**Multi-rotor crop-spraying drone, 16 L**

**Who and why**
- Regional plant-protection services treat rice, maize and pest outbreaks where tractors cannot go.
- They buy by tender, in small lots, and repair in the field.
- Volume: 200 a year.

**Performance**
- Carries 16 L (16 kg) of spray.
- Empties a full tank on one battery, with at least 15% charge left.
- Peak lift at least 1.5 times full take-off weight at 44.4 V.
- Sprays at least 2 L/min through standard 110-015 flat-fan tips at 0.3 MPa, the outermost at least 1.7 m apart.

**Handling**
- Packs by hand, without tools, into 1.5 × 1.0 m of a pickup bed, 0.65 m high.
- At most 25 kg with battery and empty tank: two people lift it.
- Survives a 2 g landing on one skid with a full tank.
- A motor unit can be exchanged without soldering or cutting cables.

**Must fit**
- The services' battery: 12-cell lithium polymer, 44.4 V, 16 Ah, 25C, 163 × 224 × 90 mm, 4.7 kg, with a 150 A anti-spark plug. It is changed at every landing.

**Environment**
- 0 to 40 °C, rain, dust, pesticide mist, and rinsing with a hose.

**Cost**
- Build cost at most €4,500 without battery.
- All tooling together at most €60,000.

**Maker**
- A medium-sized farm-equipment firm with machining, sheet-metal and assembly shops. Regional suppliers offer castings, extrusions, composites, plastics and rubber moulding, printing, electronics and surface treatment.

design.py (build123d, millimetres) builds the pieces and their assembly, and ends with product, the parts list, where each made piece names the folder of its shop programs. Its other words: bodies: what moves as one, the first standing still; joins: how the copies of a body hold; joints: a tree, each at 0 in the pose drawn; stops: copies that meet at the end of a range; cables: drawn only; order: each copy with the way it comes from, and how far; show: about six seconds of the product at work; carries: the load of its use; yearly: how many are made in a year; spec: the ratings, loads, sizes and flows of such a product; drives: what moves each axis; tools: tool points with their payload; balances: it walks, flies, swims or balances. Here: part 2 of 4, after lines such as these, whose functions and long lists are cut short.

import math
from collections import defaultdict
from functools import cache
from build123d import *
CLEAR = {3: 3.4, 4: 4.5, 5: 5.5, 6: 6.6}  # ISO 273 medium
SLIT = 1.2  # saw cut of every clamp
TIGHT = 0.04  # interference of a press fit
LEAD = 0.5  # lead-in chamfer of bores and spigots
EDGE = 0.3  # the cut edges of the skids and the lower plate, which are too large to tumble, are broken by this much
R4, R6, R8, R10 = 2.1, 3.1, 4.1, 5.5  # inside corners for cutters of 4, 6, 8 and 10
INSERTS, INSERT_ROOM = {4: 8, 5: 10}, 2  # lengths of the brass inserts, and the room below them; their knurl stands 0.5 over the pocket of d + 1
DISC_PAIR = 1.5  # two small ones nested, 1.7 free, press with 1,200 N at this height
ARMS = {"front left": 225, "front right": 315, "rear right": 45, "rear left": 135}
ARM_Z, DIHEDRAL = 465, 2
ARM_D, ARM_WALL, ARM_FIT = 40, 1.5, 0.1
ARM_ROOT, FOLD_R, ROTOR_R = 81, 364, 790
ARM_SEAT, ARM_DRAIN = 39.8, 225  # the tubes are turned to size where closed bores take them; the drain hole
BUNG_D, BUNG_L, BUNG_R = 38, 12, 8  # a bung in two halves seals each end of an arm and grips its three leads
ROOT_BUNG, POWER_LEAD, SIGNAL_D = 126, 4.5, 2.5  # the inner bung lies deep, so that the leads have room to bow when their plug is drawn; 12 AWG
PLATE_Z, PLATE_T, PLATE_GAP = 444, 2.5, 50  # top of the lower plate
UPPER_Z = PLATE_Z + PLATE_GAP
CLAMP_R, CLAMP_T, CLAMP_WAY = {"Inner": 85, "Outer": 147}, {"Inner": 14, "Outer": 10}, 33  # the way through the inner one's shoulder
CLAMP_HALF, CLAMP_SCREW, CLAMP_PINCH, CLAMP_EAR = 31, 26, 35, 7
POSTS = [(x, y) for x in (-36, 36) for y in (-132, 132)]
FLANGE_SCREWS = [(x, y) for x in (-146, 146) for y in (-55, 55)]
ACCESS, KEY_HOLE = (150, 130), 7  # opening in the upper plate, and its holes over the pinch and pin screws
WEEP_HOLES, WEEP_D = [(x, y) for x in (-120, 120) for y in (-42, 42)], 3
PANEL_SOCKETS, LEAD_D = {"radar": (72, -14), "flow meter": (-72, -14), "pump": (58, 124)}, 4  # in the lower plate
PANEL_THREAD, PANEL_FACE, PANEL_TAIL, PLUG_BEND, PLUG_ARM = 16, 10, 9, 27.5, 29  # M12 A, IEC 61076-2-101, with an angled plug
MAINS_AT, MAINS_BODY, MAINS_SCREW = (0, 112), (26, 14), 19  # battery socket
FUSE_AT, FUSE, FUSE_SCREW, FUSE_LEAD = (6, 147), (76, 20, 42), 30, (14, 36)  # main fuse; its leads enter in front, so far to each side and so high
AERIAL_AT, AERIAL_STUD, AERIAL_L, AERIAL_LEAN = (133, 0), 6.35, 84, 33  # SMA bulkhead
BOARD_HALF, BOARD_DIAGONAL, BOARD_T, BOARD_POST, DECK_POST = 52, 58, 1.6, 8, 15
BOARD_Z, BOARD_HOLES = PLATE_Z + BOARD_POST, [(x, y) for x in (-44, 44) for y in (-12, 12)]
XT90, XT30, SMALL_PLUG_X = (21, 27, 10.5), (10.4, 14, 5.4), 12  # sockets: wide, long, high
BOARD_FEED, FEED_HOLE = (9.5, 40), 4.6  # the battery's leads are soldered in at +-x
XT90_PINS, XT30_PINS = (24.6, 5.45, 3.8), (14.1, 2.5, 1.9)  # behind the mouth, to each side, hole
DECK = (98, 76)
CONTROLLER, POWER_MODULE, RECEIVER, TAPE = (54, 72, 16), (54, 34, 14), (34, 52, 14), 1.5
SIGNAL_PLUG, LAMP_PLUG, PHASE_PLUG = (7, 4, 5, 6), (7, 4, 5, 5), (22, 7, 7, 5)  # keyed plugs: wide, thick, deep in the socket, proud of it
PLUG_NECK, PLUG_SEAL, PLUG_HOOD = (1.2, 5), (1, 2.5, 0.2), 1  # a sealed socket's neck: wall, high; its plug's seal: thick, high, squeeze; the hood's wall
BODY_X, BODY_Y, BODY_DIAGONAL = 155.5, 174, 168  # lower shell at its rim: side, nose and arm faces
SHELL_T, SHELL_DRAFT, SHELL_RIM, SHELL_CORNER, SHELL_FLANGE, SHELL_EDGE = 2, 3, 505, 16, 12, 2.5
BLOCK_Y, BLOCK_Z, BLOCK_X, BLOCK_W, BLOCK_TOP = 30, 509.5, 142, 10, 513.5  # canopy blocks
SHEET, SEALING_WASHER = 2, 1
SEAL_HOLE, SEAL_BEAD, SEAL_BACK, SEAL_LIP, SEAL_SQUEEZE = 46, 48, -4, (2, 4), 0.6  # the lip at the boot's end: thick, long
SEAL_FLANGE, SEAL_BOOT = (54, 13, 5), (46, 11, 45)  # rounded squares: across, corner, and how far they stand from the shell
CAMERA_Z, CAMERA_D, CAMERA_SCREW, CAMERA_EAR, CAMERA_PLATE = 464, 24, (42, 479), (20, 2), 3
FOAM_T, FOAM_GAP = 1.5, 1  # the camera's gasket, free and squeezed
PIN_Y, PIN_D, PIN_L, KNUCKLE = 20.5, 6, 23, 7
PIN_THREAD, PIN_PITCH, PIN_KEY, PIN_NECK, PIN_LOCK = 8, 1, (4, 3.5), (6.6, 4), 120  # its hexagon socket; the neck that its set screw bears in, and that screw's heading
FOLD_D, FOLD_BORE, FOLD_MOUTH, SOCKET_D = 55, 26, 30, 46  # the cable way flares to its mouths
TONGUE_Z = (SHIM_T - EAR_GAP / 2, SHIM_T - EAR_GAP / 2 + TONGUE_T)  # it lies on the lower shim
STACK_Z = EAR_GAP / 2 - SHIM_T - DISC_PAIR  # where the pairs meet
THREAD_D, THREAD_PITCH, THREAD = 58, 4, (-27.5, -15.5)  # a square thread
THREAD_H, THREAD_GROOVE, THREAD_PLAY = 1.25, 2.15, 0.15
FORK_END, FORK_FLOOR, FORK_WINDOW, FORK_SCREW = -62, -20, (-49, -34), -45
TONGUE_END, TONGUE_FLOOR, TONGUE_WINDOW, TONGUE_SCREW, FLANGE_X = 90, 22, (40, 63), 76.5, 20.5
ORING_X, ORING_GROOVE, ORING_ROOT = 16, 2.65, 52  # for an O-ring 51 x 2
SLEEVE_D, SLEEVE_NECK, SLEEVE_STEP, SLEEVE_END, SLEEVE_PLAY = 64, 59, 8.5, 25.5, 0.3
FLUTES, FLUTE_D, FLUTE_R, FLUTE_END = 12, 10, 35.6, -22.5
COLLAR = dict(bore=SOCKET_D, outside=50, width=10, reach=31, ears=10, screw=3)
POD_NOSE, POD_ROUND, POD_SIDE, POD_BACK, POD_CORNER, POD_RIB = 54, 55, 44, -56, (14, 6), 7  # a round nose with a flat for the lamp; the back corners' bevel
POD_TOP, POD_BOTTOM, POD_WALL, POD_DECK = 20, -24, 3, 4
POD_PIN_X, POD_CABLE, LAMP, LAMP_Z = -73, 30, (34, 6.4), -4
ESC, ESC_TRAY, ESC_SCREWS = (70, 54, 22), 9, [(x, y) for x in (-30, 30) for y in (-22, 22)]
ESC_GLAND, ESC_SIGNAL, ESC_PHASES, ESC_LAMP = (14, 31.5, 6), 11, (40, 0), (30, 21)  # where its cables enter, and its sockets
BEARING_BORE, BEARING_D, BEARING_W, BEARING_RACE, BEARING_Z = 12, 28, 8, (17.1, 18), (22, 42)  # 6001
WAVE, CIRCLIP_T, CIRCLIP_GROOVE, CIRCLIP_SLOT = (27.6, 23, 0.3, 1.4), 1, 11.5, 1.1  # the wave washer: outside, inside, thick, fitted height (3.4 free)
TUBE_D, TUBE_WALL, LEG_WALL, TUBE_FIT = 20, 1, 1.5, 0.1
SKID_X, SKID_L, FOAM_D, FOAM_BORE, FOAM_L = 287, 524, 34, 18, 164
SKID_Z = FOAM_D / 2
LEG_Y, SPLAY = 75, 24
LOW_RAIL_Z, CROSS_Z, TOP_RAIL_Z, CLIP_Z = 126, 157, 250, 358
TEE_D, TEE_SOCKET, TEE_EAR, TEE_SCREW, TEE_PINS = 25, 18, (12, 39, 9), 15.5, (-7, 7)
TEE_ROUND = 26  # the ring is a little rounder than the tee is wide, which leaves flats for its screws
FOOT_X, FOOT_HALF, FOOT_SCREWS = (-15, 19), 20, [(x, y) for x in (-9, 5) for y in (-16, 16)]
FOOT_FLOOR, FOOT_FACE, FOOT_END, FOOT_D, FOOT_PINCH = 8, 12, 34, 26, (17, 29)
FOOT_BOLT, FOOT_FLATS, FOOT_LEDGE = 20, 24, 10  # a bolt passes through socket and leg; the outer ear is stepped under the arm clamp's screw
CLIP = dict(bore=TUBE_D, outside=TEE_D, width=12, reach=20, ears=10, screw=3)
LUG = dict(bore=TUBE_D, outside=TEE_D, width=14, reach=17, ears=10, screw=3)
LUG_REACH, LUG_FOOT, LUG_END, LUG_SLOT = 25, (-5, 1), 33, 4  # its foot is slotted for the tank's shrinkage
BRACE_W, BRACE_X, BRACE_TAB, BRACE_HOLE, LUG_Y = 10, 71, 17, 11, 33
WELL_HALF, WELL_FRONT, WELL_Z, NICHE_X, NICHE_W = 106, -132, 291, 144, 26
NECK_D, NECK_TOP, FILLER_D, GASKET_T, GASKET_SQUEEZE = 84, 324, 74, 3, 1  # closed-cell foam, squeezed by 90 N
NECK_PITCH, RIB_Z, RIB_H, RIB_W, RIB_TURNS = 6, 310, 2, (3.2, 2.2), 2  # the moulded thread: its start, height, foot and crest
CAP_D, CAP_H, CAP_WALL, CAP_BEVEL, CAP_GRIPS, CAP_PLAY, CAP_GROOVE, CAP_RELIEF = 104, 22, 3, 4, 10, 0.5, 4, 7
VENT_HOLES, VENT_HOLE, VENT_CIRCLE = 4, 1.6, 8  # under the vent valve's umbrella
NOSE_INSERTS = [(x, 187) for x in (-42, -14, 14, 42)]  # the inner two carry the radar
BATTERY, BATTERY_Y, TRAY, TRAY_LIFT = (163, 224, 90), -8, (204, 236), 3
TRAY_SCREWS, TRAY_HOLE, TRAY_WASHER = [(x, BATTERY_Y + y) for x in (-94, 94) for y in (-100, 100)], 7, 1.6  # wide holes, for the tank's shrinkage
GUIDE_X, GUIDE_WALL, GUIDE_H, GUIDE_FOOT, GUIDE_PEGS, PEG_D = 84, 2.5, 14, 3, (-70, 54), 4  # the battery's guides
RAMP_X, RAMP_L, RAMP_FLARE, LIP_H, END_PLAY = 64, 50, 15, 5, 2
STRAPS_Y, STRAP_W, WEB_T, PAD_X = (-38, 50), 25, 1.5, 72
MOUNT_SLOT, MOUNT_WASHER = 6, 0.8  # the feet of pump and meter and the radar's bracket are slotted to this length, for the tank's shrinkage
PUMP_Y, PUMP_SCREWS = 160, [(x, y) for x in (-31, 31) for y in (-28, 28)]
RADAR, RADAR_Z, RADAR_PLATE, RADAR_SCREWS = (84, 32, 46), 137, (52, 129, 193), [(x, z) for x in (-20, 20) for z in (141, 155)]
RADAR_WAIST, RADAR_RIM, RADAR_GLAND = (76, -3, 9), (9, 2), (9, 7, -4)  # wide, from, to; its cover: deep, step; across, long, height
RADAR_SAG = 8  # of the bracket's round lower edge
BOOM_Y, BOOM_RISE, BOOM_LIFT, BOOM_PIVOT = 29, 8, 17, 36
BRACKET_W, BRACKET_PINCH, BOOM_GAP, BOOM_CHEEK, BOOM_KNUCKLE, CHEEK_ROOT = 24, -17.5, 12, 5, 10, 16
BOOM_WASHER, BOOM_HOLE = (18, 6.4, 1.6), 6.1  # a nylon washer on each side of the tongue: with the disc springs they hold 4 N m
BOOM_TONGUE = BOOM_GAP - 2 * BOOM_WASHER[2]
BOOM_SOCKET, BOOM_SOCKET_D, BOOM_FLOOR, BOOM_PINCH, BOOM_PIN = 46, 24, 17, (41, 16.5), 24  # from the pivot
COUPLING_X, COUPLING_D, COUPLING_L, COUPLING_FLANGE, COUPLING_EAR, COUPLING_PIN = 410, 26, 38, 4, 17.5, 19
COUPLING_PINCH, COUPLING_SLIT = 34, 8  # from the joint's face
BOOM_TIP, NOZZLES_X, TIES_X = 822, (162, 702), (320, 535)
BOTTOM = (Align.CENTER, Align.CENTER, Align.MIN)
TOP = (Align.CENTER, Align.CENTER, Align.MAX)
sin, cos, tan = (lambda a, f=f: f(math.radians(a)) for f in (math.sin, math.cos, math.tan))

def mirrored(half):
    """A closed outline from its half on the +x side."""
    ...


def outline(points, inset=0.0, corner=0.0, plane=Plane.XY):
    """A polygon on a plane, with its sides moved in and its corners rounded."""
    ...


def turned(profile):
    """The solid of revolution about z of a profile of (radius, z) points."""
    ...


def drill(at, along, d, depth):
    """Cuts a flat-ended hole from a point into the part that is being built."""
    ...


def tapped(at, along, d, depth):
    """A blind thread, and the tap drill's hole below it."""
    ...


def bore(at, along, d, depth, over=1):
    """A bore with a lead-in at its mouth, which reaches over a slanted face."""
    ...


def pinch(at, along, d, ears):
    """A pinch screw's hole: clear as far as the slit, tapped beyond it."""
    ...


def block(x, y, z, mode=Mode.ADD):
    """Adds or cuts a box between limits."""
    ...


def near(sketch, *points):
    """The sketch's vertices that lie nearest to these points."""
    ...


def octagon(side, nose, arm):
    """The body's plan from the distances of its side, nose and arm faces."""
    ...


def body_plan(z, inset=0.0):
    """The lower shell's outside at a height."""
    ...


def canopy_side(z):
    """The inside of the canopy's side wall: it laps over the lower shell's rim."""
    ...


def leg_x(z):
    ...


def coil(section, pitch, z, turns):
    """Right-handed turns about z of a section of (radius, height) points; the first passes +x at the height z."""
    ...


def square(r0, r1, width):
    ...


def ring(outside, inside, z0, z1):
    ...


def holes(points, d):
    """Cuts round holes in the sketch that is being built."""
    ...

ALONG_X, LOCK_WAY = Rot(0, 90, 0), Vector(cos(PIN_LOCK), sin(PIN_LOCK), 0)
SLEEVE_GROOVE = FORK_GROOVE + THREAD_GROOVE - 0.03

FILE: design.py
def pin_profile():
    """From below: the journal in the fork's lower ear, the thread and its neck, the shoulder under the springs, and a tip that lines them up."""
    r, body, neck, end, shoulder = PIN_D / 2, PIN_THREAD / 2, PIN_NECK[0] / 2, PIN_L / 2, STACK_Z - DISC_PAIR
    z0, z1 = (sum(TONGUE_Z) / 2 + s * PIN_NECK[1] / 2 for s in (-1, 1))
    return [(0, -end), (body - LEAD, -end), (body, LEAD - end), (body, z0), (neck, z0), (neck, z1), (body, z1), (body, shoulder - 0.3), (body - 0.3, shoulder), (r, shoulder), (r, end - 1.5), (r - 1, end), (0, end)]


@cache
def make_hinge_pin():
    key, deep = PIN_KEY
    with BuildPart() as part:
        add(turned(pin_profile()))
        drill((0, 0, -PIN_L / 2), (0, 0, 1), key - 0.1, deep + 1.5)
        hexagon(key, -PIN_L / 2, deep - PIN_L / 2, Mode.SUBTRACT)
    return part.part


def sleeve_profile():
    """Along z, as it lies along the arm from the hinge pin. The thread is bevelled at both ends, so that it leaves no feather."""
    (z0, z1), r, neck, core = THREAD, SLEEVE_D / 2, SLEEVE_NECK / 2, THREAD_D / 2 - THREAD_H + THREAD_PLAY
    guide, collar, relief = (FOLD_D + SLEEVE_PLAY) / 2, (SOCKET_D + SLEEVE_PLAY) / 2, core + THREAD_H + 0.2
    bevel = (relief - core) / 2
    return [(core + 1.5, z0), (r - 1, z0), (r, z0 + 1), (r, SLEEVE_STEP - 1), (r - 1, SLEEVE_STEP), (neck, SLEEVE_STEP), (neck, SLEEVE_END - 3), (neck - 3, SLEEVE_END), (collar, SLEEVE_END),
            (collar, FLANGE_X), (guide, FLANGE_X), (guide, z1 + 6.5), (core, z1 + 5), (relief, z1 + 5), (relief, z1 + bevel), (core, z1 - bevel), (core, z0 + 1.5)]


@cache
def make_lock_sleeve():
    root = THREAD_D / 2 + THREAD_PLAY
    with BuildPart() as part:
        add(turned(sleeve_profile()))
        for turn in coil(square(root - 2, root, THREAD_GROOVE), THREAD_PITCH, SLEEVE_GROOVE - THREAD_PITCH, 5):
            add(turn, mode=Mode.SUBTRACT)
        with Locations((0, 0, FLUTE_END)):
            with PolarLocations(FLUTE_R, FLUTES):
                Cylinder(FLUTE_D / 2, SLEEVE_STEP - FLUTE_END, align=BOTTOM, mode=Mode.SUBTRACT)
    return part.part


def ring_clamp(size, foot=False):
    """A slit ring about z with two ears along +x; its screw comes from +y, and its foot points to -y."""
    end, half, r = size["reach"] + size["screw"] + 1.5, size["ears"] / 2, size["outside"] / 2
    with BuildPart() as part:
        with BuildSketch() as plan:
            Circle(r)
            Rectangle(end, size["ears"], align=(Align.MIN, Align.CENTER))
            fillet(near(plan, (r, half), (r, -half)), R6)
            if foot:
                Polygon((LUG_FOOT[0], 0), (LUG_FOOT[0], -LUG_END), (LUG_FOOT[1], -LUG_END), (LUG_FOOT[1], 0), align=None)
                fillet(near(plan, *[(x, -r) for x in LUG_FOOT]), R6)
        extrude(amount=size["width"] / 2, both=True)
        bore((0, 0, size["width"] / 2), (0, 0, -1), size["bore"] + TUBE_FIT, size["width"])
        block((0, end), (-SLIT / 2, SLIT / 2), (-size["width"], size["width"]), Mode.SUBTRACT)
        pinch((size["reach"], half, 0), (0, -1, 0), size["screw"], size["ears"])
        if foot:
            with BuildSketch(Plane.YZ):
                with Locations((-LUG_REACH, 0)):
                    SlotCenterToCenter(LUG_SLOT, CLEAR[5])
            extrude(amount=r / 2, both=True, mode=Mode.SUBTRACT)
    return part.part


@cache
def make_socket_collar():
    return ring_clamp(COLLAR)


def tube(d, wall, z0, z1, pins=(), seats=()):
    """Along z; pins: (z, direction) of holes in one wall; seats: (end, place) that are turned to size."""
    with BuildPart() as part:
        add(ring(d, d - 2 * wall, z0, z1))
        for seat in seats:
            add(turned([*seat_profile(*seat), (d, seat[1]), (d, seat[0])]), mode=Mode.SUBTRACT)
        for z, way in pins:
            drill((0, 0, z), way, 3.2, d)
    return part.part


def seat_profile(end, to):
    r, way = ARM_SEAT / 2, math.copysign(1, to - end)
    return [(r - 0.3, end), (r, end + 0.3 * way), (r, to - way), (ARM_D / 2, to)]


# Each tube: diameter, wall, its ends, its holes and its seats. Laid along an arm or a boom, its -x is up.
SIDES, UP, DOWN = ((0, 1, 0), (0, -1, 0)), (-1, 0, 0), (1, 0, 0)
ROOT_PIN = CLAMP_R["Outer"] / cos(DIHEDRAL) + (ARM_D - ARM_WALL) / 2 * tan(DIHEDRAL)  # under the outer clamp's upright pin screw
INNER_ARM = (ARM_D, ARM_WALL, ARM_ROOT, FOLD_R + FORK_FLOOR, [(ROOT_PIN, UP), (ARM_DRAIN, DOWN), *((FOLD_R + FORK_SCREW, w) for w in SIDES)],
             [(ARM_ROOT, CLAMP_R["Outer"] + CLAMP_T["Outer"]), (FOLD_R + FORK_FLOOR, FOLD_R + FORK_END - 2)])
OUTER_ARM = (ARM_D, ARM_WALL, FOLD_R + TONGUE_FLOOR, ROTOR_R + POD_BACK, [*((FOLD_R + TONGUE_SCREW, w) for w in SIDES), (ROTOR_R + POD_PIN_X, UP)], [(FOLD_R + TONGUE_FLOOR, FOLD_R + TONGUE_END + 2)])


@cache
def make_inner_arm_tube():
    return tube(*INNER_ARM)


@cache
def make_outer_arm_tube():
    return tube(*OUTER_ARM)


@cache
def make_arm_bung():
    """Half of one, along z into the tube. Two close round the leads, and the tube squeezes them shut."""
    with BuildPart() as part:
        revolve(outline([(0, 0), (BUNG_D / 2, 0), (BUNG_D / 2, BUNG_L - 3), (BUNG_D / 2 - 1.5, BUNG_L), (0, BUNG_L)], plane=Plane.XZ), Axis.Z, 180)
        for x, d in ((-BUNG_R, POWER_LEAD), (0, SIGNAL_D), (BUNG_R, POWER_LEAD)):
            drill((x, 0, 0), (0, 0, 1), d, BUNG_L)
    return part.part


# ---------------------------------------------------------------- centre frame

def clamp_axis(kind):
    """The height of the arm's axis over the lower plate."""
    return ARM_Z + CLAMP_R[kind] * tan(DIHEDRAL) - PLATE_Z


SHOULDER = ARM_ROOT - CLAMP_R["Inner"] / cos(DIHEDRAL)  # along the arm, from the inner clamp's middle


def root_clamp(kind):
    """The inner one stops the tube on its shoulder; a pin screw in the outer one clocks and keeps it."""
    z, end, t = clamp_axis(kind), CLAMP_PINCH + 5, CLAMP_T[kind]
    with BuildPart() as part:
        block((-t / 2, t / 2), (-CLAMP_HALF, CLAMP_HALF), (0, PLATE_GAP))
        block((-t / 2, t / 2), (0, end), (z - CLAMP_EAR, z + CLAMP_EAR))
        along = Vector(cos(DIHEDRAL), 0, sin(DIHEDRAL))
        mouth, depth = Vector(0, 0, z) + along * (t / 2 - 0.5), t / 2 - 0.5 - SHOULDER if kind == "Inner" else t + 1
        bore(mouth, -along, ARM_SEAT + ARM_FIT, depth, over=2)
        drill(mouth, -along, CLAMP_WAY, t + 1)
        if kind == "Outer":
            drill((0, 0, z), (0, 0, 1), 3, PLATE_GAP)
        block((-t, t), (0, end), (z - SLIT / 2, z + SLIT / 2), Mode.SUBTRACT)
        pinch((0, CLAMP_PINCH, z + CLAMP_EAR), (0, 0, -1), 4, 2 * CLAMP_EAR)
        for s in (-1, 1):
            tapped((0, s * CLAMP_SCREW, 0), (0, 0, 1), 4, 9)
            tapped((0, s * CLAMP_SCREW, PLATE_GAP), (0, 0, -1), 4, 9)
    return part.part


@cache
def make_inner_root_clamp():
    return root_clamp("Inner")


@cache
def make_outer_root_clamp():
    return root_clamp("Outer")


UNDER_Z = PLATE_Z - PLATE_T
CLAMP_HOLES = [(r * cos(a) - s * CLAMP_SCREW * sin(a), r * sin(a) + s * CLAMP_SCREW * cos(a)) for a in ARMS.values() for r in CLAMP_R.values() for s in (-1, 1)]
KEY_HOLES = [(r * cos(a) - CLAMP_PINCH * sin(a), r * sin(a) + CLAMP_PINCH * cos(a)) for a in ARMS.values() for r in CLAMP_R.values()]
PIN_HOLES = [(CLAMP_R["Outer"] * cos(a), CLAMP_R["Outer"] * sin(a)) for a in ARMS.values()]
FOOT_HOLES = [(s * (leg_x(UNDER_Z) + x), t * LEG_Y + y) for s in (-1, 1) for t in (-1, 1) for x, y in FOOT_SCREWS]
BRACE_HOLES = [(s * BRACE_X, t * (LEG_Y + CLIP["ears"] / 2 + BRACE_HOLE)) for s in (-1, 1) for t in (-1, 1)]
MAINS_HOLES = [(MAINS_AT[0] + s * MAINS_SCREW, MAINS_AT[1]) for s in (-1, 1)]
FUSE_HOLES = [(FUSE_AT[0] + s * FUSE_SCREW, FUSE_AT[1]) for s in (-1, 1)]
BLOCK_HOLES = [(s * BLOCK_X, y) for s in (-1, 1) for y in (-BLOCK_Y, BLOCK_Y)]
AERIALS = [(s * AERIAL_AT[0], AERIAL_AT[1]) for s in (-1, 1)]


@cache
def make_lower_plate():
    with BuildPart() as part:
        with BuildSketch():
            add(Pos(0, 0, -PLATE_Z) * body_plan(PLATE_Z))
            holes([*CLAMP_HOLES, *FOOT_HOLES], CLEAR[4])
            holes([*POSTS, *FLANGE_SCREWS, *BOARD_HOLES, *BRACE_HOLES, *MAINS_HOLES, *FUSE_HOLES], CLEAR[3])
            holes(AERIALS, AERIAL_STUD + 0.25)
            holes(PANEL_SOCKETS.values(), PANEL_THREAD + 0.2)
            holes(WEEP_HOLES, WEEP_D)
            with Locations(MAINS_AT):
                RectangleRounded(MAINS_BODY[0] + 0.6, MAINS_BODY[1] + 0.6, 2, mode=Mode.SUBTRACT)
        extrude(amount=PLATE_T)
    return part.part


@cache
def make_upper_plate():
    with BuildPart() as part:
        with BuildSketch():
            add(outline(octagon(BODY_X - 5, BODY_Y - 8, BODY_DIAGONAL - 10), corner=10))
            add(outline(octagon(ACCESS[0] / 2, ACCESS[1] / 2, CLAMP_R["Inner"] - 10), corner=10), mode=Mode.SUBTRACT)
            holes(CLAMP_HOLES, CLEAR[4])
            holes([*KEY_HOLES, *PIN_HOLES], KEY_HOLE)
            holes([*POSTS, *BLOCK_HOLES], CLEAR[3])
            with Locations((-108, 0), (108, 0)):
                RectangleRounded(40, 70, 10, mode=Mode.SUBTRACT)  # hand holes
        extrude(amount=PLATE_T)
    return part.part


@cache
def make_canopy_block():
    """On the upper plate, x outward: its nose reaches over the lower shell's rim to the canopy."""
    z = UPPER_Z + PLATE_T
    face = lambda height: (canopy_side(height) - BLOCK_X, height - z)
    with BuildPart() as part:
        extrude(outline([(-5, 0), (8, 0), (8, SHELL_RIM + 0.5 - z), face(SHELL_RIM + 0.5), face(BLOCK_TOP), (-5, BLOCK_TOP - z)], plane=Plane.XZ), amount=BLOCK_W / 2, both=True)
        tapped((0, 0, 0), (0, 0, 1), 3, 7)
        x, h = face(BLOCK_Z)
        tapped((x, 0, h), (-cos(SHELL_DRAFT), 0, -sin(SHELL_DRAFT)), 3, 7.5)
    return part.part


SEAL_WALL = Plane.XY.rotated((0, DIHEDRAL + SHELL_DRAFT, 0))  # the shell's outside, where z runs along the arm


def seal_bore(start):
    """It tapers from behind the shell to the lip."""
    r, mouth, end = ARM_D / 2 - SEAL_SQUEEZE, ARM_D / 2 + LEAD, SEAL_BOOT[2]
    return turned([(0, start), (mouth, start), (mouth, SEAL_BACK - 3), (r, end - SEAL_LIP[1]), (r, end), (0, end)])


@cache
def make_arm_seal():
    """A flange on the shell, with a bead behind it, and a boot that blends from square to round and grips the tube at its end."""
    (across, corner, thick), (boot, boot_corner, end) = SEAL_FLANGE, SEAL_BOOT
    hole = SEAL_HOLE / 2
    with BuildPart() as part:
        with BuildSketch(SEAL_WALL):
            RectangleRounded(across, across, corner)
        extrude(amount=thick)
        fillet(part.faces().sort_by(Axis.Z)[-1].edges(), thick / 2)
        with BuildSketch(SEAL_WALL.offset(thick)):
            RectangleRounded(boot, boot, boot_corner)
        with BuildSketch(Plane.XY.offset(end)):
            Circle(ARM_D / 2 - SEAL_SQUEEZE + SEAL_LIP[0])
        loft(ruled=True)
        add(SEAL_WALL.location * turned([(0, 0), (hole, 0), (hole, -SHELL_T), (SEAL_BEAD / 2, -SHELL_T), (hole - 0.5, SEAL_BACK), (0, SEAL_BACK)]))
        add(seal_bore(2 * SEAL_BACK), mode=Mode.SUBTRACT)
    return part.part


def camera_plate(lens, screw, thickness, ears=()):
    x, y = CAMERA_SCREW[0], CAMERA_SCREW[1] - CAMERA_Z
    with BuildPart() as part:
        with BuildSketch():
            add(outline(mirrored([(CAMERA_EAR[0] + 6, -15.5), (x + 6, y - 8), (x + 6, y + 6)]), corner=4))
            holes([(0, 0)], lens)
            holes([(-x, y), (x, y), *ears], screw)
        extrude(amount=thickness)
    return part.part


@cache
def make_camera_bracket():
    return camera_plate(CAMERA_D + 0.5, 3, CAMERA_PLATE, [(s * CAMERA_EAR[0], 0) for s in (-1, 1)])


@cache
def make_camera_gasket():
    return camera_plate(CAMERA_D - 1, CLEAR[3], FOAM_T)


BOARD_PLAN = octagon(BOARD_HALF, BOARD_HALF, BOARD_DIAGONAL)


@cache
def make_distribution_board():
    with BuildPart() as part:
        with BuildSketch():
            add(outline(BOARD_PLAN))
            holes(BOARD_HOLES, 3.2)
            holes([(s * BOARD_FEED[0], BOARD_FEED[1]) for s in (-1, 1)], FEED_HOLE)
            back, side, d = XT90_PINS
            with PolarLocations(BOARD_DIAGONAL - back, 4, start_angle=45):
                holes([(0, -side), (0, side)], d)
            back, side, d = XT30_PINS
            holes([(s * SMALL_PLUG_X + t * side, back - BOARD_HALF) for s in (-1, 1) for t in (-1, 1)], d)
        extrude(amount=BOARD_T)
    return part.part


@cache
def make_controller_deck():
    with BuildPart() as part:
        with BuildSketch():
            add(outline(octagon(DECK[0] / 2, DECK[1] / 2, 48), corner=5))
            holes(BOARD_HOLES, CLEAR[3])
        extrude(amount=SHEET)
    return part.part


# ---------------------------------------------------------------- landing gear

def tee_sizes(slant):
    """From the ring's middle: the socket's floor, and where its ears begin."""
    return round(TUBE_D / 2 * (1 / cos(slant) + tan(slant)) + 1.5, 1), round(TEE_D / 2 + 0.5 + 20 * tan(slant))


def socket_plan(d, ears, points):
    """A round socket with ears, seen from its mouth."""
    with BuildSketch() as plan:
        Circle(d / 2)
        add(ears)
        fillet(near(plan, *points), R6)
    return plan.sketch


def tee_blank(slant, hand=1):
    """A ring about y (raised by the slant) and a socket along z, with one slit. Two screws, from +x (1) or -x (-1), close the socket."""
    (floor, z0), r, (thick, wide, high) = tee_sizes(slant), TEE_D / 2, TEE_EAR
    end, axis = z0 + TEE_SOCKET, Plane((0, 0, 0), (1, 0, 0), (0, cos(slant), sin(slant)))
    with BuildPart() as part:
        block((-r, r), (-r, r), (-2 * r, z0))
        with BuildSketch(axis):
            Circle(TEE_ROUND / 2)
            Rectangle(TEE_D, TEE_D, mode=Mode.INTERSECT)
            Rectangle(TEE_D, 4 * end, align=(Align.CENTER, Align.MAX))
        extrude(amount=2 * end, both=True, mode=Mode.INTERSECT)
        ears = outline(mirrored([(thick / 2, -wide / 2), (thick / 2, wide / 2)]))
        extrude(Pos(0, 0, z0) * socket_plan(TEE_D, ears, [(x, y) for x in (-6, 6) for y in (-11, 11)]), amount=high, dir=(0, 0, 1))
        with Locations((0, 0, z0)):
            Cylinder(r, TEE_SOCKET, align=BOTTOM)
        with Locations(axis):
            Cylinder((TUBE_D + TUBE_FIT) / 2, 4 * end, mode=Mode.SUBTRACT)
        for s in () if slant else (-1, 1):
            bore((0, s * r, 0), (0, -s, 0), TUBE_D + TUBE_FIT, r, over=0.01)
        bore((0, 0, end), (0, 0, -1), TUBE_D + TUBE_FIT, end - floor)
        block((-SLIT / 2, SLIT / 2), (-wide, wide), (0, end), Mode.SUBTRACT)
        for s in (-1, 1):
            pinch((hand * thick / 2, s * TEE_SCREW, z0 + high / 2), (-hand, 0, 0), 3, thick)
    return part.part


def tee(slant, hand, clear, pins=()):
    """The ring has a screw of its own, across the slit and through the tube, which closes it and pins it. clear: the sides whose wall is not tapped for it."""
    with BuildPart() as part:
        add(tee_blank(slant, hand))
        for s in (-1, 1):
            drill((0, 0, 0), (s, 0, 0), CLEAR[3] if s in clear else 3, TEE_D)
        for y in pins:
            drill((0, y, 0), (0, 0, -1), 3, TEE_D)
    return part.part


# Slant, hand, clear walls and pin screws. The red square tees have a lock nut; the others have no room for one, or a plain front.
TEES = {"Tee": (0, 1, (1, -1)), "Black tee": (0, 1, (1,), TEE_PINS), "Slanted tee": (SPLAY, 1, (-1,)), "Mirrored slanted tee": (SPLAY, -1, (1,))}


@cache
def make_tee():
    return tee(*TEES["Tee"])


@cache
def make_black_tee():
    """Two more screws reach into the leg: it carries the rail that the tank hangs on."""
    return tee(*TEES["Black tee"])


@cache
def make_slanted_tee():
    return tee(*TEES["Slanted tee"])


@cache
def make_mirrored_slanted_tee():
    """For the leg at the other end of each side, so that all pinch screws face outward."""
    return tee(*TEES["Mirrored slanted tee"])


LEG_AXIS = Plane((0, 0, 0), (cos(SPLAY), 0, sin(SPLAY)), (sin(SPLAY), 0, -cos(SPLAY)))  # z runs down the leg, x outward


@cache
def make_leg_socket():
    """A screw on each side of the leg closes the socket on it, and a bolt through both carries what hangs below."""
    reach, along = FOOT_PINCH
    with BuildSketch() as plan:
        add(socket_plan(FOOT_D, outline(mirrored([(reach + 4, -5), (reach + 4, 5)])), [(x, y) for x in (-12, 12) for y in (-5, 5)]))
        Rectangle(2 * FOOT_D, FOOT_FLATS, mode=Mode.INTERSECT)
    with BuildPart() as part:
        block(FOOT_X, (-FOOT_HALF, FOOT_HALF), (-FOOT_END, 0))
        split(bisect_by=LEG_AXIS.offset(FOOT_FACE), keep=Keep.BOTTOM)
        extrude(LEG_AXIS.offset(FOOT_FACE) * plan.sketch, amount=FOOT_END - FOOT_FACE, dir=LEG_AXIS.z_dir)
        block((FOOT_X[1], 2 * FOOT_D), (-FOOT_HALF, FOOT_HALF), (-FOOT_LEDGE, 0), Mode.SUBTRACT)
        bore(LEG_AXIS.z_dir * FOOT_END, -LEG_AXIS.z_dir, TUBE_D + TUBE_FIT, FOOT_END - FOOT_FLOOR)
        with Locations(LEG_AXIS.offset(FOOT_FACE + 2)):
            Box(2 * FOOT_D, SLIT, FOOT_END, align=BOTTOM, mode=Mode.SUBTRACT)
        for s in (-1, 1):
            pinch(LEG_AXIS.from_local_coords((s * reach, 0, along)) + Vector(0, 5, 0), (0, -1, 0), 3, 10)
            drill(LEG_AXIS.z_dir * FOOT_BOLT, (0, s, 0), CLEAR[3], FOOT_D)
        for x, y in FOOT_SCREWS:
            drill((x, y, 0), (0, 0, -1), 4, 20)
    return part.part


@cache
def make_brace_clip():
    return ring_clamp(CLIP)


@cache
def make_tank_lug():
    return ring_clamp(LUG, foot=True)


BRACE_EYE = (leg_x(CLIP_Z) - CLIP["reach"] * cos(SPLAY), CLIP_Z - CLIP["reach"] * sin(SPLAY))


def brace_web():
    """The flat of a brace up to its bend, from its eye."""
    x, top = BRACE_X - BRACE_EYE[0], UNDER_Z - 2 * SHEET - BRACE_EYE[1]
    with BuildSketch() as web:
        with BuildLine():
            FilletPolyline((0, 0), (x, top - 8), (x, top), radius=BRACE_W)
        trace(line_width=BRACE_W)
        Circle(BRACE_W / 2)
        holes([(0, 0)], CLEAR[3])
    return web.sketch, x, top


def brace(hand):
    """It lies on y = 0; its tab turns to +y (1) or -y (-1) under the lower plate."""
    web, x, top = brace_web()
    with BuildPart() as part:
        extrude(Plane.XZ * web, amount=SHEET, dir=(0, hand, 0))
        with BuildSketch(Plane.YZ.offset(x)):
            with Locations((hand * 2 * SHEET, top)):
                Circle(2 * SHEET)
                Circle(SHEET, mode=Mode.SUBTRACT)
            with Locations((hand * SHEET, top + SHEET)):
                Rectangle(2 * SHEET, 2 * SHEET, mode=Mode.INTERSECT)
            with Locations((hand * (SHEET + BRACE_TAB / 2), top + 1.5 * SHEET)):
                Rectangle(BRACE_TAB - 2 * SHEET, SHEET)
        extrude(amount=BRACE_W / 2, both=True)
        drill((x, hand * BRACE_HOLE, top), (0, 0, 1), CLEAR[3], 2 * SHEET)
    return part.part


@cache
def make_brace_left_hand():
    return brace(1)


@cache
def make_brace_right_hand():
    return brace(-1)

def between(half, wall=TUBE_WALL):
    return TUBE_D, wall, -half, half


def along_leg(z):
    return (z - SKID_Z) / cos(SPLAY)


LEG = (TUBE_D, LEG_WALL, tee_sizes(0)[0], along_leg(UNDER_Z) - FOOT_FLOOR,
       [*((along_leg(TOP_RAIL_Z) + z, SIDES[0]) for z in TEE_PINS), *((along_leg(z), w) for z in (LOW_RAIL_Z, TOP_RAIL_Z) for w in (UP, DOWN)),
        *((z, w) for z in (along_leg(CROSS_Z), along_leg(UNDER_Z) - FOOT_BOLT) for w in SIDES)])
SKID = (*between(SKID_L / 2, LEG_WALL), [(z, w) for z in (-LEG_Y, LEG_Y) for w in (UP, DOWN)])
RAIL, CROSS = between(LEG_Y - tee_sizes(0)[0]), between(leg_x(CROSS_Z) - tee_sizes(SPLAY)[0])
FOAM = (FOAM_D, (FOAM_D - FOAM_BORE) / 2, 0, FOAM_L)


@cache
def make_leg():
    return tube(*LEG)


@cache
def make_skid():
    with BuildPart() as part:
        add(tube(*SKID))
        ends = part.faces().sort_by(Axis.Z)
        chamfer(ends[0].edges() + ends[-1].edges(), EDGE)
    return part.part


@cache
def make_side_rail():
    return tube(*RAIL)


@cache
def make_cross_tube():
    return tube(*CROSS)


@cache
def make_skid_sleeve():
    return tube(*FOAM)


# ---------------------------------------------------------------- on the tank

CAP_Z = NECK_TOP + GASKET_T - GASKET_SQUEEZE + CAP_WALL - CAP_H


GROOVE_Z = RIB_Z - CAP_Z - RIB_W[0] / 2 + 0.1 + CAP_GROOVE / 2  # its lower flank bears under the neck's thread


def cap_profile():
    """The thread is bevelled at both ends, so that it leaves no feather."""
    r, core, ceiling = CAP_D / 2, NECK_D / 2 + CAP_PLAY, CAP_H - CAP_WALL
    relief, end = core + RIB_H + 0.5, ceiling - CAP_RELIEF
    bevel = (relief - core) / 2
    return [(relief, 0), (r, 0), (r, CAP_H - CAP_BEVEL), (r - CAP_BEVEL, CAP_H), (2, CAP_H), (2, ceiling), (relief, ceiling), (relief, end + bevel), (core, end - bevel), (core, relief - core)]


@cache
def make_filler_cap():
    r = NECK_D / 2 + CAP_PLAY + RIB_H
    with BuildPart() as part:
        add(turned(cap_profile()))
        for turn in coil(square(r - 3, r, CAP_GROOVE), NECK_PITCH, GROOVE_Z - NECK_PITCH, 3):
            add(turn, mode=Mode.SUBTRACT)
        with PolarLocations(CAP_D / 2 + 13, CAP_GRIPS):
            Cylinder(16, CAP_H, align=BOTTOM, mode=Mode.SUBTRACT)
        with PolarLocations(VENT_CIRCLE / 2, VENT_HOLES):
            Cylinder(VENT_HOLE / 2, CAP_H, align=BOTTOM, mode=Mode.SUBTRACT)
    return part.part


@cache
def make_cap_gasket():
    return ring(NECK_D + 5, FILLER_D, 0, GASKET_T)


@cache
def make_battery_plate():
    with BuildPart() as part:
        with BuildSketch():
            with Locations((0, BATTERY_Y)):
                RectangleRounded(*TRAY, 8)
                with GridLocations(36, 74, 4, 3):
                    SlotOverall(60, 24, rotation=90, mode=Mode.SUBTRACT)
            with Locations(*[(s * (BATTERY[0] / 2 + 1), y) for s in (-1, 1) for y in STRAPS_Y]):
                SlotOverall(STRAP_W + 6, 4, rotation=90, mode=Mode.SUBTRACT)
            holes(TRAY_SCREWS, TRAY_HOLE)
            holes([(s * TRAY_SCREWS[-1][0], y) for s in (-1, 1) for y in GUIDE_PEGS], PEG_D + 0.3)
        extrude(amount=SHEET)
    return part.part


def battery_guide():
    """On the battery plate's +x edge: a wall with a flared mouth, a stop in front, and a ramp behind whose lip keeps the battery from sliding out."""
    front, lip, edge = BATTERY_Y - BATTERY[1] / 2 - END_PLAY, BATTERY_Y + BATTERY[1] / 2 + END_PLAY / 2, BATTERY_Y + TRAY[1] / 2
    x, out, floor, toe = GUIDE_X, GUIDE_X + GUIDE_WALL, 0.2 - SHEET - TRAY_LIFT, edge + RAMP_L
    back = [(out + RAMP_FLARE, toe), (out, edge)]
    with BuildPart() as part:
        extrude(outline([(lip, 0), (edge + 0.5, 0), (edge + 0.5, floor), (toe, floor), (toe, floor + 0.8), (edge, TAPE + LIP_H), (lip, TAPE + LIP_H)], plane=Plane.YZ), amount=WELL_HALF)
        extrude(outline([(RAMP_X, lip), (RAMP_X, toe), *back, (out, lip)]), amount=GUIDE_H, both=True, mode=Mode.INTERSECT)
        extrude(outline([(RAMP_X, front), (x, front), (x, edge), (x + RAMP_FLARE, toe), *back, (out, front - 4), (RAMP_X, front - 4)]), amount=GUIDE_H, dir=(0, 0, 1))
        with BuildSketch():  # the flare's wall stands on the well's floor
            add(outline([(x, edge), (x + RAMP_FLARE, toe), *back]))
            split(bisect_by=Plane.XZ.offset(-edge - 0.5), keep=Keep.BOTTOM)
        extrude(amount=floor, dir=(0, 0, 1))
        block((x, TRAY[0] / 2 - 1), (front - 4, edge - 4), (0, GUIDE_FOOT))
        for at in TRAY_SCREWS[2:]:
            drill((*at, 0), (0, 0, 1), TRAY_HOLE, GUIDE_FOOT)
        for y in GUIDE_PEGS:
            rod((TRAY_SCREWS[-1][0], y, 0), (0, 0, -1), PEG_D, SHEET)
    return part.part


@cache
def make_battery_guide_right():
    return battery_guide()


@cache
def make_battery_guide_left():
    with BuildPart() as part:
        add(mirror(battery_guide(), Plane.YZ, mode=Mode.PRIVATE))
    return part.part


@cache
def make_radar_bracket():
    w, z0, z1 = RADAR_PLATE
    with BuildPart() as part:
        with BuildSketch() as plan:
            with BuildLine():
                sides = mirrored([(w / 2, z0 + RADAR_SAG), (w / 2, z1 - 22), (w / 2 - 4, z1)])
                Polyline(*sides)
                ThreePointArc(sides[-1], (0, z0), sides[0])
            make_face()
            fillet(plan.vertices(), 4)
            holes(RADAR_SCREWS, CLEAR[3])
            with Locations(*NOSE_INSERTS[1:3]):
                SlotOverall(MOUNT_SLOT, CLEAR[4], mode=Mode.SUBTRACT)
        extrude(amount=SHEET)
    return part.part


# ---------------------------------------------------------------- booms

@cache
def make_boom_bracket():
    """A ring about y, on the side rail, and a fork along x."""
    r, half, end = TEE_D / 2, BOOM_GAP / 2 + BOOM_CHEEK, BOOM_PIVOT + BRACKET_W / 2
    with BuildPart() as part:
        with BuildSketch(Plane.XZ) as side:
            Circle(r)
            Polygon((-6, BOOM_LIFT - half), (end, BOOM_LIFT - half), (end, BOOM_LIFT + half), (12, BOOM_LIFT + half), (-6, 10), align=None)
            Rectangle(-BRACKET_PINCH + 5, 10, align=(Align.MAX, Align.CENTER))
            fillet(near(side, (-11.5, 5), (-11.5, -5), (11, BOOM_LIFT - half), (-5, 11.5)), R6)
        extrude(amount=BRACKET_W / 2, both=True)
        with BuildSketch():
            SlotCenterToCenter(2 * BOOM_PIVOT, BRACKET_W)
        extrude(amount=40, both=True, mode=Mode.INTERSECT)
        bore((0, BRACKET_W / 2, 0), (0, -1, 0), TUBE_D + TUBE_FIT, BRACKET_W)
        block((BOOM_PIVOT - BOOM_KNUCKLE - 0.05, end), (-end, end), (BOOM_LIFT - BOOM_GAP / 2, BOOM_LIFT + BOOM_GAP / 2), Mode.SUBTRACT)
        for s in (-1, 1):  # these cuts lengthen the cheeks, so that the bolt can squeeze them
            z = BOOM_LIFT + s * BOOM_GAP / 2
            block((CHEEK_ROOT, end), (-end, end), (z, z - s * SLIT), Mode.SUBTRACT)
        block((-end, 0), (-end, end), (-SLIT / 2, SLIT / 2), Mode.SUBTRACT)
        pinch((BRACKET_PINCH, 0, 5), (0, 0, -1), 4, 10)
        drill((BOOM_PIVOT, 0, 0), (0, 0, 1), BOOM_HOLE, 40)
    return part.part


def boom_socket(hand):
    """Pivot on z; it swings to +y (1) or -y (-1). The tongue's square corner is the stop."""
    k, shoulder, (x, z) = BOOM_KNUCKLE, BRACKET_W / 2 + 1, BOOM_PINCH
    with BuildPart() as part:
        with BuildSketch() as tongue:
            Polygon((-k, -k), (shoulder, -k), (shoulder, k), (-k, k), align=None)
            fillet(near(tongue, (-k, hand * k)), k)
        extrude(amount=BOOM_TONGUE / 2, both=True)
        add(ALONG_X * turned([(0, shoulder), (BOOM_SOCKET_D / 2, shoulder), (BOOM_SOCKET_D / 2, BOOM_SOCKET), (0, BOOM_SOCKET)]))
        ears = outline(mirrored([(5, 0), (5, z + 4)]))
        extrude(Plane.YZ.offset(2 * x - BOOM_SOCKET) * socket_plan(BOOM_SOCKET_D, ears, [(-5, 11), (5, 11)]), amount=2 * (BOOM_SOCKET - x), dir=(1, 0, 0))
        bore((BOOM_SOCKET, 0, 0), (-1, 0, 0), TUBE_D + TUBE_FIT, BOOM_SOCKET - BOOM_FLOOR)
        block((BOOM_SOCKET - 18, BOOM_SOCKET), (-SLIT / 2, SLIT / 2), (-2 * z, 2 * z), Mode.SUBTRACT)
        pinch((x, -5 * hand, z), (0, hand, 0), 3, 10)
        drill((0, 0, -k), (0, 0, 1), BOOM_HOLE, 2 * k)
        drill((BOOM_PIN, -BOOM_SOCKET_D, 0), (0, 1, 0), 3, 2 * BOOM_SOCKET_D)
    return part.part


@cache
def make_boom_socket_right():
    return boom_socket(1)


@cache
def make_boom_socket_left():
    return boom_socket(-1)


@cache
def make_boom_coupling():
    """Half of a coupling, along z from the joint's face; one ear of its flange is tapped, the other clear. A slit and a pinch screw close it on the tube."""
    r, end, ears = COUPLING_D / 2, COUPLING_EAR + 4.5, 10
    def plan(*sides):
        with BuildSketch() as sketch:
            Circle(r)
            with Locations(*[(s * end / 2, 0) for s in sides]):
                RectangleRounded(end, ears, 2)
            fillet(near(sketch, *[(s * 12, y) for s in sides for y in (-5, 5)]), R8)
        return sketch.sketch
    with BuildPart() as part:
        extrude(plan(-1, 1), amount=COUPLING_FLANGE)
        extrude(plan(1), amount=COUPLING_L)
        with BuildSketch(Plane.XZ):
            with Locations((r, COUPLING_FLANGE)):
                RectangleRounded(r, 2 * COUPLING_PINCH - COUPLING_L - COUPLING_FLANGE, R6, align=(Align.MIN, Align.MIN))
        extrude(amount=r, both=True, mode=Mode.SUBTRACT)
        block((-end, end), (-SLIT / 2, SLIT / 2), (COUPLING_SLIT, COUPLING_L), Mode.SUBTRACT)
        pinch((COUPLING_EAR, ears / 2, COUPLING_PINCH), (0, -1, 0), 3, ears)
        bore((0, 0, COUPLING_L), (0, 0, -1), TUBE_D + TUBE_FIT, COUPLING_L - COUPLING_FLANGE)
        drill((COUPLING_EAR, 0, 0), (0, 0, 1), 3, COUPLING_FLANGE + 2)
        drill((-COUPLING_EAR, 0, 0), (0, 0, 1), CLEAR[3], COUPLING_FLANGE)
        drill((0, -COUPLING_D, COUPLING_PIN), (0, 1, 0), 3, 2 * COUPLING_D)
    return part.part


INNER_BOOM = (TUBE_D, TUBE_WALL, BOOM_FLOOR, COUPLING_X - COUPLING_FLANGE, [(x, w) for x in (BOOM_PIN, NOZZLES_X[0], COUPLING_X - COUPLING_PIN) for w in SIDES])
OUTER_BOOM = (TUBE_D, TUBE_WALL, COUPLING_X + COUPLING_FLANGE, BOOM_TIP, [(x, w) for x in (COUPLING_X + COUPLING_PIN, NOZZLES_X[1]) for w in SIDES])


@cache
def make_inner_boom_tube():
    return tube(*INNER_BOOM)


@cache
def make_outer_boom_tube():
    return tube(*OUTER_BOOM)


# ---------------------------------------------------------------- bought parts

def hexagon(flats, z0, z1, mode=Mode.ADD):
    with BuildSketch(Plane.XY.offset(z0)) as sketch:
        RegularPolygon(flats / 2, 6, major_radius=False)
    extrude(sketch.sketch, amount=z1 - z0, mode=mode)


def rod(at, along, d, length):
    with Locations(Plane(origin=at, z_dir=along)):
        Cylinder(d / 2, length, align=BOTTOM)


HEADS = {"Cap": {3: (5.5, 3, 2.5), 4: (7, 4, 3), 5: (8.5, 5, 4)}, "Button": {3: (5.7, 1.65, 2), 4: (7.6, 2.2, 2.5), 5: (9.5, 2.75, 3), 6: (10.5, 3.3, 4)}}  # across, high, key


@cache
def make_screw(kind, d, length):
    across, high, key = HEADS[kind][d]
    r = across / 2
    head = [(r, 0.9 * high), (0.9 * r, high)] if kind == "Cap" else [(r, 0.15 * high), (0.82 * r, 0.6 * high), (0.5 * r, high)]
    with BuildPart() as part:
        add(turned([(0, -length), (0.38 * d, -length), (d / 2, 0.12 * d - length), (d / 2, 0), (r, 0), *head, (0, high)]))
        hexagon(key, 0.45 * high, high, Mode.SUBTRACT)
    return part.part


@cache
def make_insert(d):
    return ring(d + 1, d, -INSERTS[d], 0)


@cache
def make_set_screw(d, length):
    with BuildPart() as part:
        add(turned([(0, -length), (0.38 * d, -length), (d / 2, 0.12 * d - length), (d / 2, 0), (0, 0)]))
        hexagon(d / 2, -0.4 * length, 0, Mode.SUBTRACT)
    return part.part


@cache
def make_bearing_ring(outer):
    (race, ridge), z = (r / 2 + 0.05 * outer for r in BEARING_RACE), BEARING_W / 2
    rim, half = (BEARING_D if outer else BEARING_BORE) / 2, 1.5 + 0.02 * outer
    return turned([(rim, 0), (race, 0), (race, z - half), (ridge, z - half), (ridge, z + half), (race, z + half), (race, BEARING_W), (rim, BEARING_W)])


@cache
def make_disc_spring(size):
    """At its free height, its outer edge on z = 0."""
    outside, inside, t, free = size
    return turned([(outside / 2, 0), (outside / 2, t), (inside / 2, free), (inside / 2, free - t)])


@cache
def make_lock_nut(d):
    flats, body, high = {3: (5.5, 2.4, 4), 5: (8, 4.7, 6.2), 6: (10, 5.2, 7)}[d]
    with BuildPart() as part:
        hexagon(flats, 0, body)
        Cylinder(0.47 * flats, high, align=BOTTOM)
        drill((0, 0, 0), (0, 0, 1), d, high)
    return part.part


@cache
def make_post(length, stud=0):
    with BuildPart() as part:
        hexagon(5.5, 0, length)
        drill((0, 0, length), (0, 0, -1), 3, 8)
        (rod if stud else drill)((0, 0, 0), (0, 0, -1 if stud else 1), 3, stud or 8)
    return part.part


@cache
def make_grommet(hole, t):
    r = hole / 2
    return turned([(r - 2, -2), (r + 0.3, -2), (r + 1, 0), (r, 0), (r, t), (r + 2.5, t), (r + 2.5, t + 2), (r - 2, t + 2)])


@cache
def make_panel_socket():
    """Its flange bears on z = 0, and the plug comes from +z."""
    r = PANEL_THREAD / 2
    return turned([(0, -PANEL_TAIL), (r, -PANEL_TAIL), (r, -3), (10, -3), (10, 0), (r, 0), (r, PANEL_FACE), (6, PANEL_FACE), (6, 1), (4.2, 1), (4.2, PANEL_FACE - 0.5), (0, PANEL_FACE - 0.5)])


@cache
def make_panel_nut():
    with BuildPart() as part:
        hexagon(19, 0, 3)
        drill((0, 0, 0), (0, 0, 1), PANEL_THREAD, 3)
    return part.part


@cache
def make_panel_plug():
    """As it sits in its socket; the lead leaves along +x."""
    with BuildPart() as part:
        add(turned([(4.35, 1.5), (6, 1.5), (6, PANEL_FACE), (10, PANEL_FACE), (10, 15.5), (9.4, 15.5), (9.4, PLUG_BEND), (0, PLUG_BEND), (0, PANEL_FACE), (4.35, PANEL_FACE)]))
        with Locations((0, 0, PLUG_BEND)):
            Sphere(9.5)
        rod((0, 0, PLUG_BEND), (1, 0, 0), 17.4, PLUG_ARM)
    return part.part


@cache
def make_tube_plug():
    """Along z from the tube's end."""
    r = TUBE_D / 2 - TUBE_WALL + TIGHT / 2
    return turned([(0, 2), (TUBE_D / 2 - 1, 2), (TUBE_D / 2, 1), (TUBE_D / 2, 0), (r, 0), (r, -9), (r - 1, -11), (r - 2, -11), (r - 2, 0), (0, 0)])


@cache
def make_circlip():
    r = CIRCLIP_GROOVE / 2
    with BuildPart() as part:
        with BuildSketch():
            with Locations((0, 0.36)):
                Circle(r + 1.44)
            with Locations((-3.35, -0.6 * r), (3.35, -0.6 * r)):
                Rectangle(3.4, r + 3.3, align=(Align.CENTER, Align.MAX))
            Circle(r + 3.3, mode=Mode.INTERSECT)
            Circle(r, mode=Mode.SUBTRACT)
            Rectangle(3.3, 2 * r + 6, align=(Align.CENTER, Align.MAX), mode=Mode.SUBTRACT)
            holes([(-3.35, -6.55), (3.35, -6.55)], 1.7)
        extrude(amount=CIRCLIP_T)
    return part.part


@cache
def make_wave_washer():
    outside, inside, t, high = WAVE
    wave = (high - t) / 2
    rim = lambda r: Edge.make_spline([(r * cos(a), r * sin(a), wave + wave * cos(3 * a)) for a in range(0, 360, 10)], periodic=True)
    with BuildPart() as part:
        extrude(Face.make_surface_from_curves(rim(inside / 2), rim(outside / 2)), amount=t, dir=(0, 0, 1))
    return part.part


@cache
def make_o_ring():
    with BuildPart() as part:  # as squeezed between its groove and the sleeve
        with BuildSketch(Plane.XZ):
            with Locations(((ORING_ROOT + FOLD_D + SLEEVE_PLAY) / 4, 0)):
                Ellipse((FOLD_D + SLEEVE_PLAY - ORING_ROOT) / 4 + 0.1, 1.15)
        revolve(axis=Axis.Z)
    return part.part


@cache
def make_case(size, corner=3.0):
    """An electronic unit's case, or a pad of tape, standing on z = 0."""
    with BuildPart() as part:
        with BuildSketch():
            RectangleRounded(size[0], size[1], corner)
        extrude(amount=size[2])
        if size[2] > 4:
            chamfer(part.faces().sort_by(Axis.Z)[-1].edges(), 1)
    return part.part


def plug_room(place, size):
    """Cuts the socket for a keyed plug that comes from +z of a place."""
    with Locations(place):
        Box(*size[:3], align=TOP, mode=Mode.SUBTRACT)
        with Locations((0, size[1] / 2, 0)):
            Box(1.5, 1.2, size[2], align=TOP, mode=Mode.SUBTRACT)


@cache
def make_keyed_plug(size):
    wide, thick, deep, proud = size
    with BuildPart() as part:
        Box(wide + TIGHT, thick + TIGHT, deep, align=TOP)
        with Locations((0, thick / 2, 0)):
            Box(1.3, 1, deep, align=TOP)
        Box(wide + 1, thick + 1.5, proud, align=BOTTOM)
    return part.part


def plug_neck(size, grow=0.0):
    """The outline of the neck that a sealed socket stands on."""
    wall = PLUG_NECK[0] + grow
    with BuildSketch() as sketch:
        RectangleRounded(size[0] + 2 * wall, size[1] + 2 * wall, wall + 0.5)
    return sketch.sketch


@cache
def make_sealed_plug(size):
    """Its hood comes down over the socket's neck."""
    gap = PLUG_SEAL[0] - PLUG_SEAL[2]
    with BuildPart() as part:
        extrude(plug_neck(size, gap + PLUG_HOOD), amount=size[3])
        extrude(plug_neck(size, gap + PLUG_HOOD) - plug_neck(size, gap), amount=0.5 - PLUG_NECK[1])
        add(make_keyed_plug(size))
    return part.part


@cache
def make_plug_seal(size):
    """It sits in the hood, and the neck squeezes it."""
    thick, high, squeeze = PLUG_SEAL
    with BuildPart() as part:
        extrude(Pos(0, 0, -0.5) * (plug_neck(size, thick - squeeze) - plug_neck(size, -squeeze)), amount=-high)
    return part.part


def side_socket(x, y, z, out):
    return Plane((x, y, z), Vector(0, 0, 1).cross(Vector(out)), out).location


CONTROLLER_SOCKETS = {**{name: side_socket(math.copysign(CONTROLLER[0] / 2, cos(a)), math.copysign(26, sin(a)), 8, (math.copysign(1, cos(a)), 0, 0)) for name, a in ARMS.items()},
                      **{name: side_socket(s * CONTROLLER[0] / 2, y, 8, (s, 0, 0)) for name, s, y in (("radar", 1, -14), ("flow meter", -1, -14), ("receiver", -1, 8))},
                      **{name: side_socket(x, s * CONTROLLER[1] / 2, 8, (0, s, 0)) for name, x, s in (("satellite antenna", -10, -1), ("power module", 0, -1), ("pump", 20, 1))}}
CAMERA_SOCKET = Pos(6, -14, RECEIVER[2])
PHASE_SOCKET, LAMP_SOCKET = Pos(*ESC_PHASES, ESC_TRAY + PLUG_NECK[1]) * Rot(0, 0, 90), Pos(*ESC_LAMP, ESC_TRAY + PLUG_NECK[1])


@cache
def make_flight_controller():
    with BuildPart() as part:
        add(make_case(CONTROLLER))
        for place in CONTROLLER_SOCKETS.values():
            plug_room(place, SIGNAL_PLUG)
    return part.part


@cache
def make_receiver():
    with BuildPart() as part:
        add(make_case(RECEIVER))
        plug_room(CAMERA_SOCKET, SIGNAL_PLUG)
    return part.part


@cache
def make_speed_controller():
    x, y, _ = ESC_GLAND
    with BuildPart() as part:
        add(make_case((*ESC[:2], ESC_TRAY)))  # the potted board in its tray
        with Locations((2, 0, ESC_TRAY)):
            with GridLocations(1, 6, 1, 7):
                Box(42, 2, ESC[2] - ESC_TRAY, align=BOTTOM)  # fins over the transistors
        for s in (-1, 1):
            rod((-26, s * 3, 13), (0, s, 0), 10, 16)  # capacitors
            block((x, x + 8), (s * (ESC[1] / 2 - 2), s * (y + 5)), (0, ESC_SIGNAL + 3))  # its supply and signal leads are potted in here
        block((ESC[0] / 2 - 2, ESC_PHASES[0] + 5.5), (-13, 13), (0, ESC_TRAY))
        for place, size in ((PHASE_SOCKET, PHASE_PLUG), (LAMP_SOCKET, LAMP_PLUG)):
            extrude(place * plug_neck(size), amount=-PLUG_NECK[1] - 1)
            plug_room(place, size)
        for at in ESC_SCREWS:
            drill((*at, 0), (0, 0, 1), 3, 6)
    return part.part


@cache
def make_pod_lamp():
    """Along z from the inside of the pod's nose; its x is upright."""
    with BuildPart() as part:
        with BuildSketch():
            SlotOverall(LAMP[0] - 0.2, LAMP[1] - 0.2)
        extrude(amount=POD_WALL + 0.3)
        Box(LAMP[0] + 2, 16, 3, align=TOP)
    return part.part


@cache
def make_socket(size):
    """A board socket whose mouth, at x = 0, looks along +x."""
    w, length, h = size
    with BuildPart() as part:
        block((-length, 0), (-w / 2, w / 2), (0, h))
        block((-7, 0), (0.8 - w / 2, w / 2 - 0.8), (0.8, h - 0.8), Mode.SUBTRACT)
    return part.part


@cache
def make_plug(size):
    w, _, h = size
    with BuildPart() as part:
        block((0, 10), (-w / 2, w / 2), (0, h))
        block((-7, 0), (0.8 - (w + TIGHT) / 2, (w + TIGHT) / 2 - 0.8), (0.8, h - 0.8))
    return part.part


@cache
def make_battery_socket():
    w, h = MAINS_BODY
    with BuildPart() as part:
        add(make_case((2 * MAINS_SCREW + 8, h + 4, 4)))
        add(Pos(0, 0, -12) * make_case((w, h, 22), 2))
        block((2 - w / 2, w / 2 - 2), (2 - h / 2, h / 2 - 2), (-12, -2), Mode.SUBTRACT)
        for s in (-1, 1):
            drill((s * MAINS_SCREW, 0, 0), (0, 0, 1), 3, 4)
    return part.part


@cache
def make_battery_plug():
    w, h = MAINS_BODY
    with BuildPart() as part:
        block((2 - (w + TIGHT) / 2, (w + TIGHT) / 2 - 2), (2 - h / 2, h / 2 - 2), (-12, -2))
        add(Pos(0, 0, -26) * make_case((w, h, 14), 2))
    return part.part


@cache
def make_main_fuse():
    """In its covered holder, standing on z = 0."""
    with BuildPart() as part:
        add(make_case(FUSE))
        for s in (-1, 1):
            drill((s * FUSE_SCREW, 0, 0), (0, 0, 1), 3, 4)
    return part.part


@cache
def make_gnss():
    return turned([(0, 0), (27, 0), (27, 10), (22, 15), (0, 16)])


@cache
def make_aerial():
    """Under the lower plate, leaning to +x."""
    with BuildPart() as part:
        rod((0, 0, 9), (0, 0, -1), AERIAL_STUD, 9)
        rod((0, 0, 0), (0, 0, -1), 10, 13)
        with Locations((0, 0, -13)):
            Sphere(5.5)
        rod((0, 0, -13), (sin(AERIAL_LEAN), 0, -cos(AERIAL_LEAN)), 7, AERIAL_L)
    return part.part


@cache
def make_aerial_nut():
    with BuildPart() as part:
        hexagon(8, 0, 2)
        drill((0, 0, 0), (0, 0, 1), AERIAL_STUD, 2)
    return part.part


@cache
def make_camera():
    """Along z from the back of its bracket."""
    front, (x, thick) = CAMERA_PLATE + FOAM_GAP + SHELL_T + 5, CAMERA_EAR
    with BuildPart() as part:
        Box(28, 28, 20, align=TOP)
        Box(2 * x + 8, 12, thick, align=TOP)
        add(turned([(0, 0), (CAMERA_D / 2, 0), (CAMERA_D / 2, front), (9, front), (8, front - 1.5), (0, front - 0.5)]))
        for s in (-1, 1):
            drill((s * x, 0, 0), (0, 0, -1), CLEAR[3], thick)
    return part.part


@cache
def make_battery():
    w, length, h = BATTERY
    with BuildPart() as part:
        Box(w, length, h, align=BOTTOM)
        fillet(part.edges().filter_by(lambda e: e.center().Y < length / 2 - 1), 3)
        with Locations(*[(s * (w / 2 - 18), -length / 2, z) for s in (-1, 1) for z in (13, h - 13)]):
            Box(28, 3, 18)  # corner bumpers
    return part.part


@cache
def make_battery_strap():
    x, top = BATTERY[0] / 2, SHEET + TAPE + BATTERY[2]
    loop = mirrored([(x, 0), (x, top)])
    with BuildPart() as part:
        extrude(outline(loop, -WEB_T, WEB_T, Plane.XZ), amount=STRAP_W / 2, both=True)
        extrude(outline(loop, plane=Plane.XZ), amount=STRAP_W, both=True, mode=Mode.SUBTRACT)
    return part.part


@cache
def make_radar():
    """Behind its bracket, along +y: a waisted case with a cover on its underside."""
    (w, deep, h), (waist, z0, z1), (cover, step), (gland, reach, z) = RADAR, RADAR_WAIST, RADAR_RIM, RADAR_GLAND
    with BuildPart() as part:
        with BuildSketch(Plane.XZ):
            RectangleRounded(w, h, 7)
            with Locations(*[(s * (waist + 12) / 2, (z0 + z1) / 2) for s in (-1, 1)]):
                SlotOverall(z1 - z0 + 0.1, 12, rotation=90, mode=Mode.SUBTRACT)
        extrude(amount=-deep)
        block((-w, w), (0, step), (cover - h / 2, cover - h / 2 + step), Mode.SUBTRACT)  # the cover's seam
        rod((waist / 2 - 2, deep / 2, z), (1, 0, 0), gland, (w - waist) / 2 + 2 + reach)
        for x, z in RADAR_SCREWS:
            drill((x, 0, z - RADAR_Z), (0, 1, 0), 3, 6)
    return part.part


PUMP_PORT = (38, 42, -28)


def foot_slots(points):
    """Over the tank's inserts; each points to the middle of its pattern, as the tank shrinks."""
    with BuildSketch() as slots:
        for x, y in points:
            with Locations((x, y)):
                SlotOverall(MOUNT_SLOT, CLEAR[4], rotation=math.degrees(math.atan2(y, x)))
    return slots.sketch


@cache
def make_pump():
    """It hangs under z = 0, 123 x 76 x 52; its head is at +y."""
    x, y, z = PUMP_PORT
    with BuildPart() as part:
        add(Pos(0, 0, -3) * make_case((76, 70, 3), 5))
        rod((0, -61.5, -27), (0, 1, 0), 44, 75)
        block((-14, 14), (-30, 14), (-10, -3))
        block((-25, 25), (13.5, 61.5), (-52, -3))
        fillet(part.edges().filter_by(Axis.Y).filter_by(lambda e: e.center().Z < -51), 6)
        for s, d in ((1, 10.5), (-1, 6.5)):  # inlet and outlet, each with the nut that clamps its hose
            rod((0, y, z), (s, 0, 0), d, x)
            with BuildSketch(Plane.YZ.offset(s * x)):
                with Locations((y, z)):
                    RegularPolygon(d / 2 + 3.25, 6, major_radius=False)
            extrude(amount=-s * 11)
            drill((0, y, z), (s, 0, 0), d - 2.5, x)
        extrude(foot_slots(PUMP_SCREWS), amount=-3, mode=Mode.SUBTRACT)
    return part.part
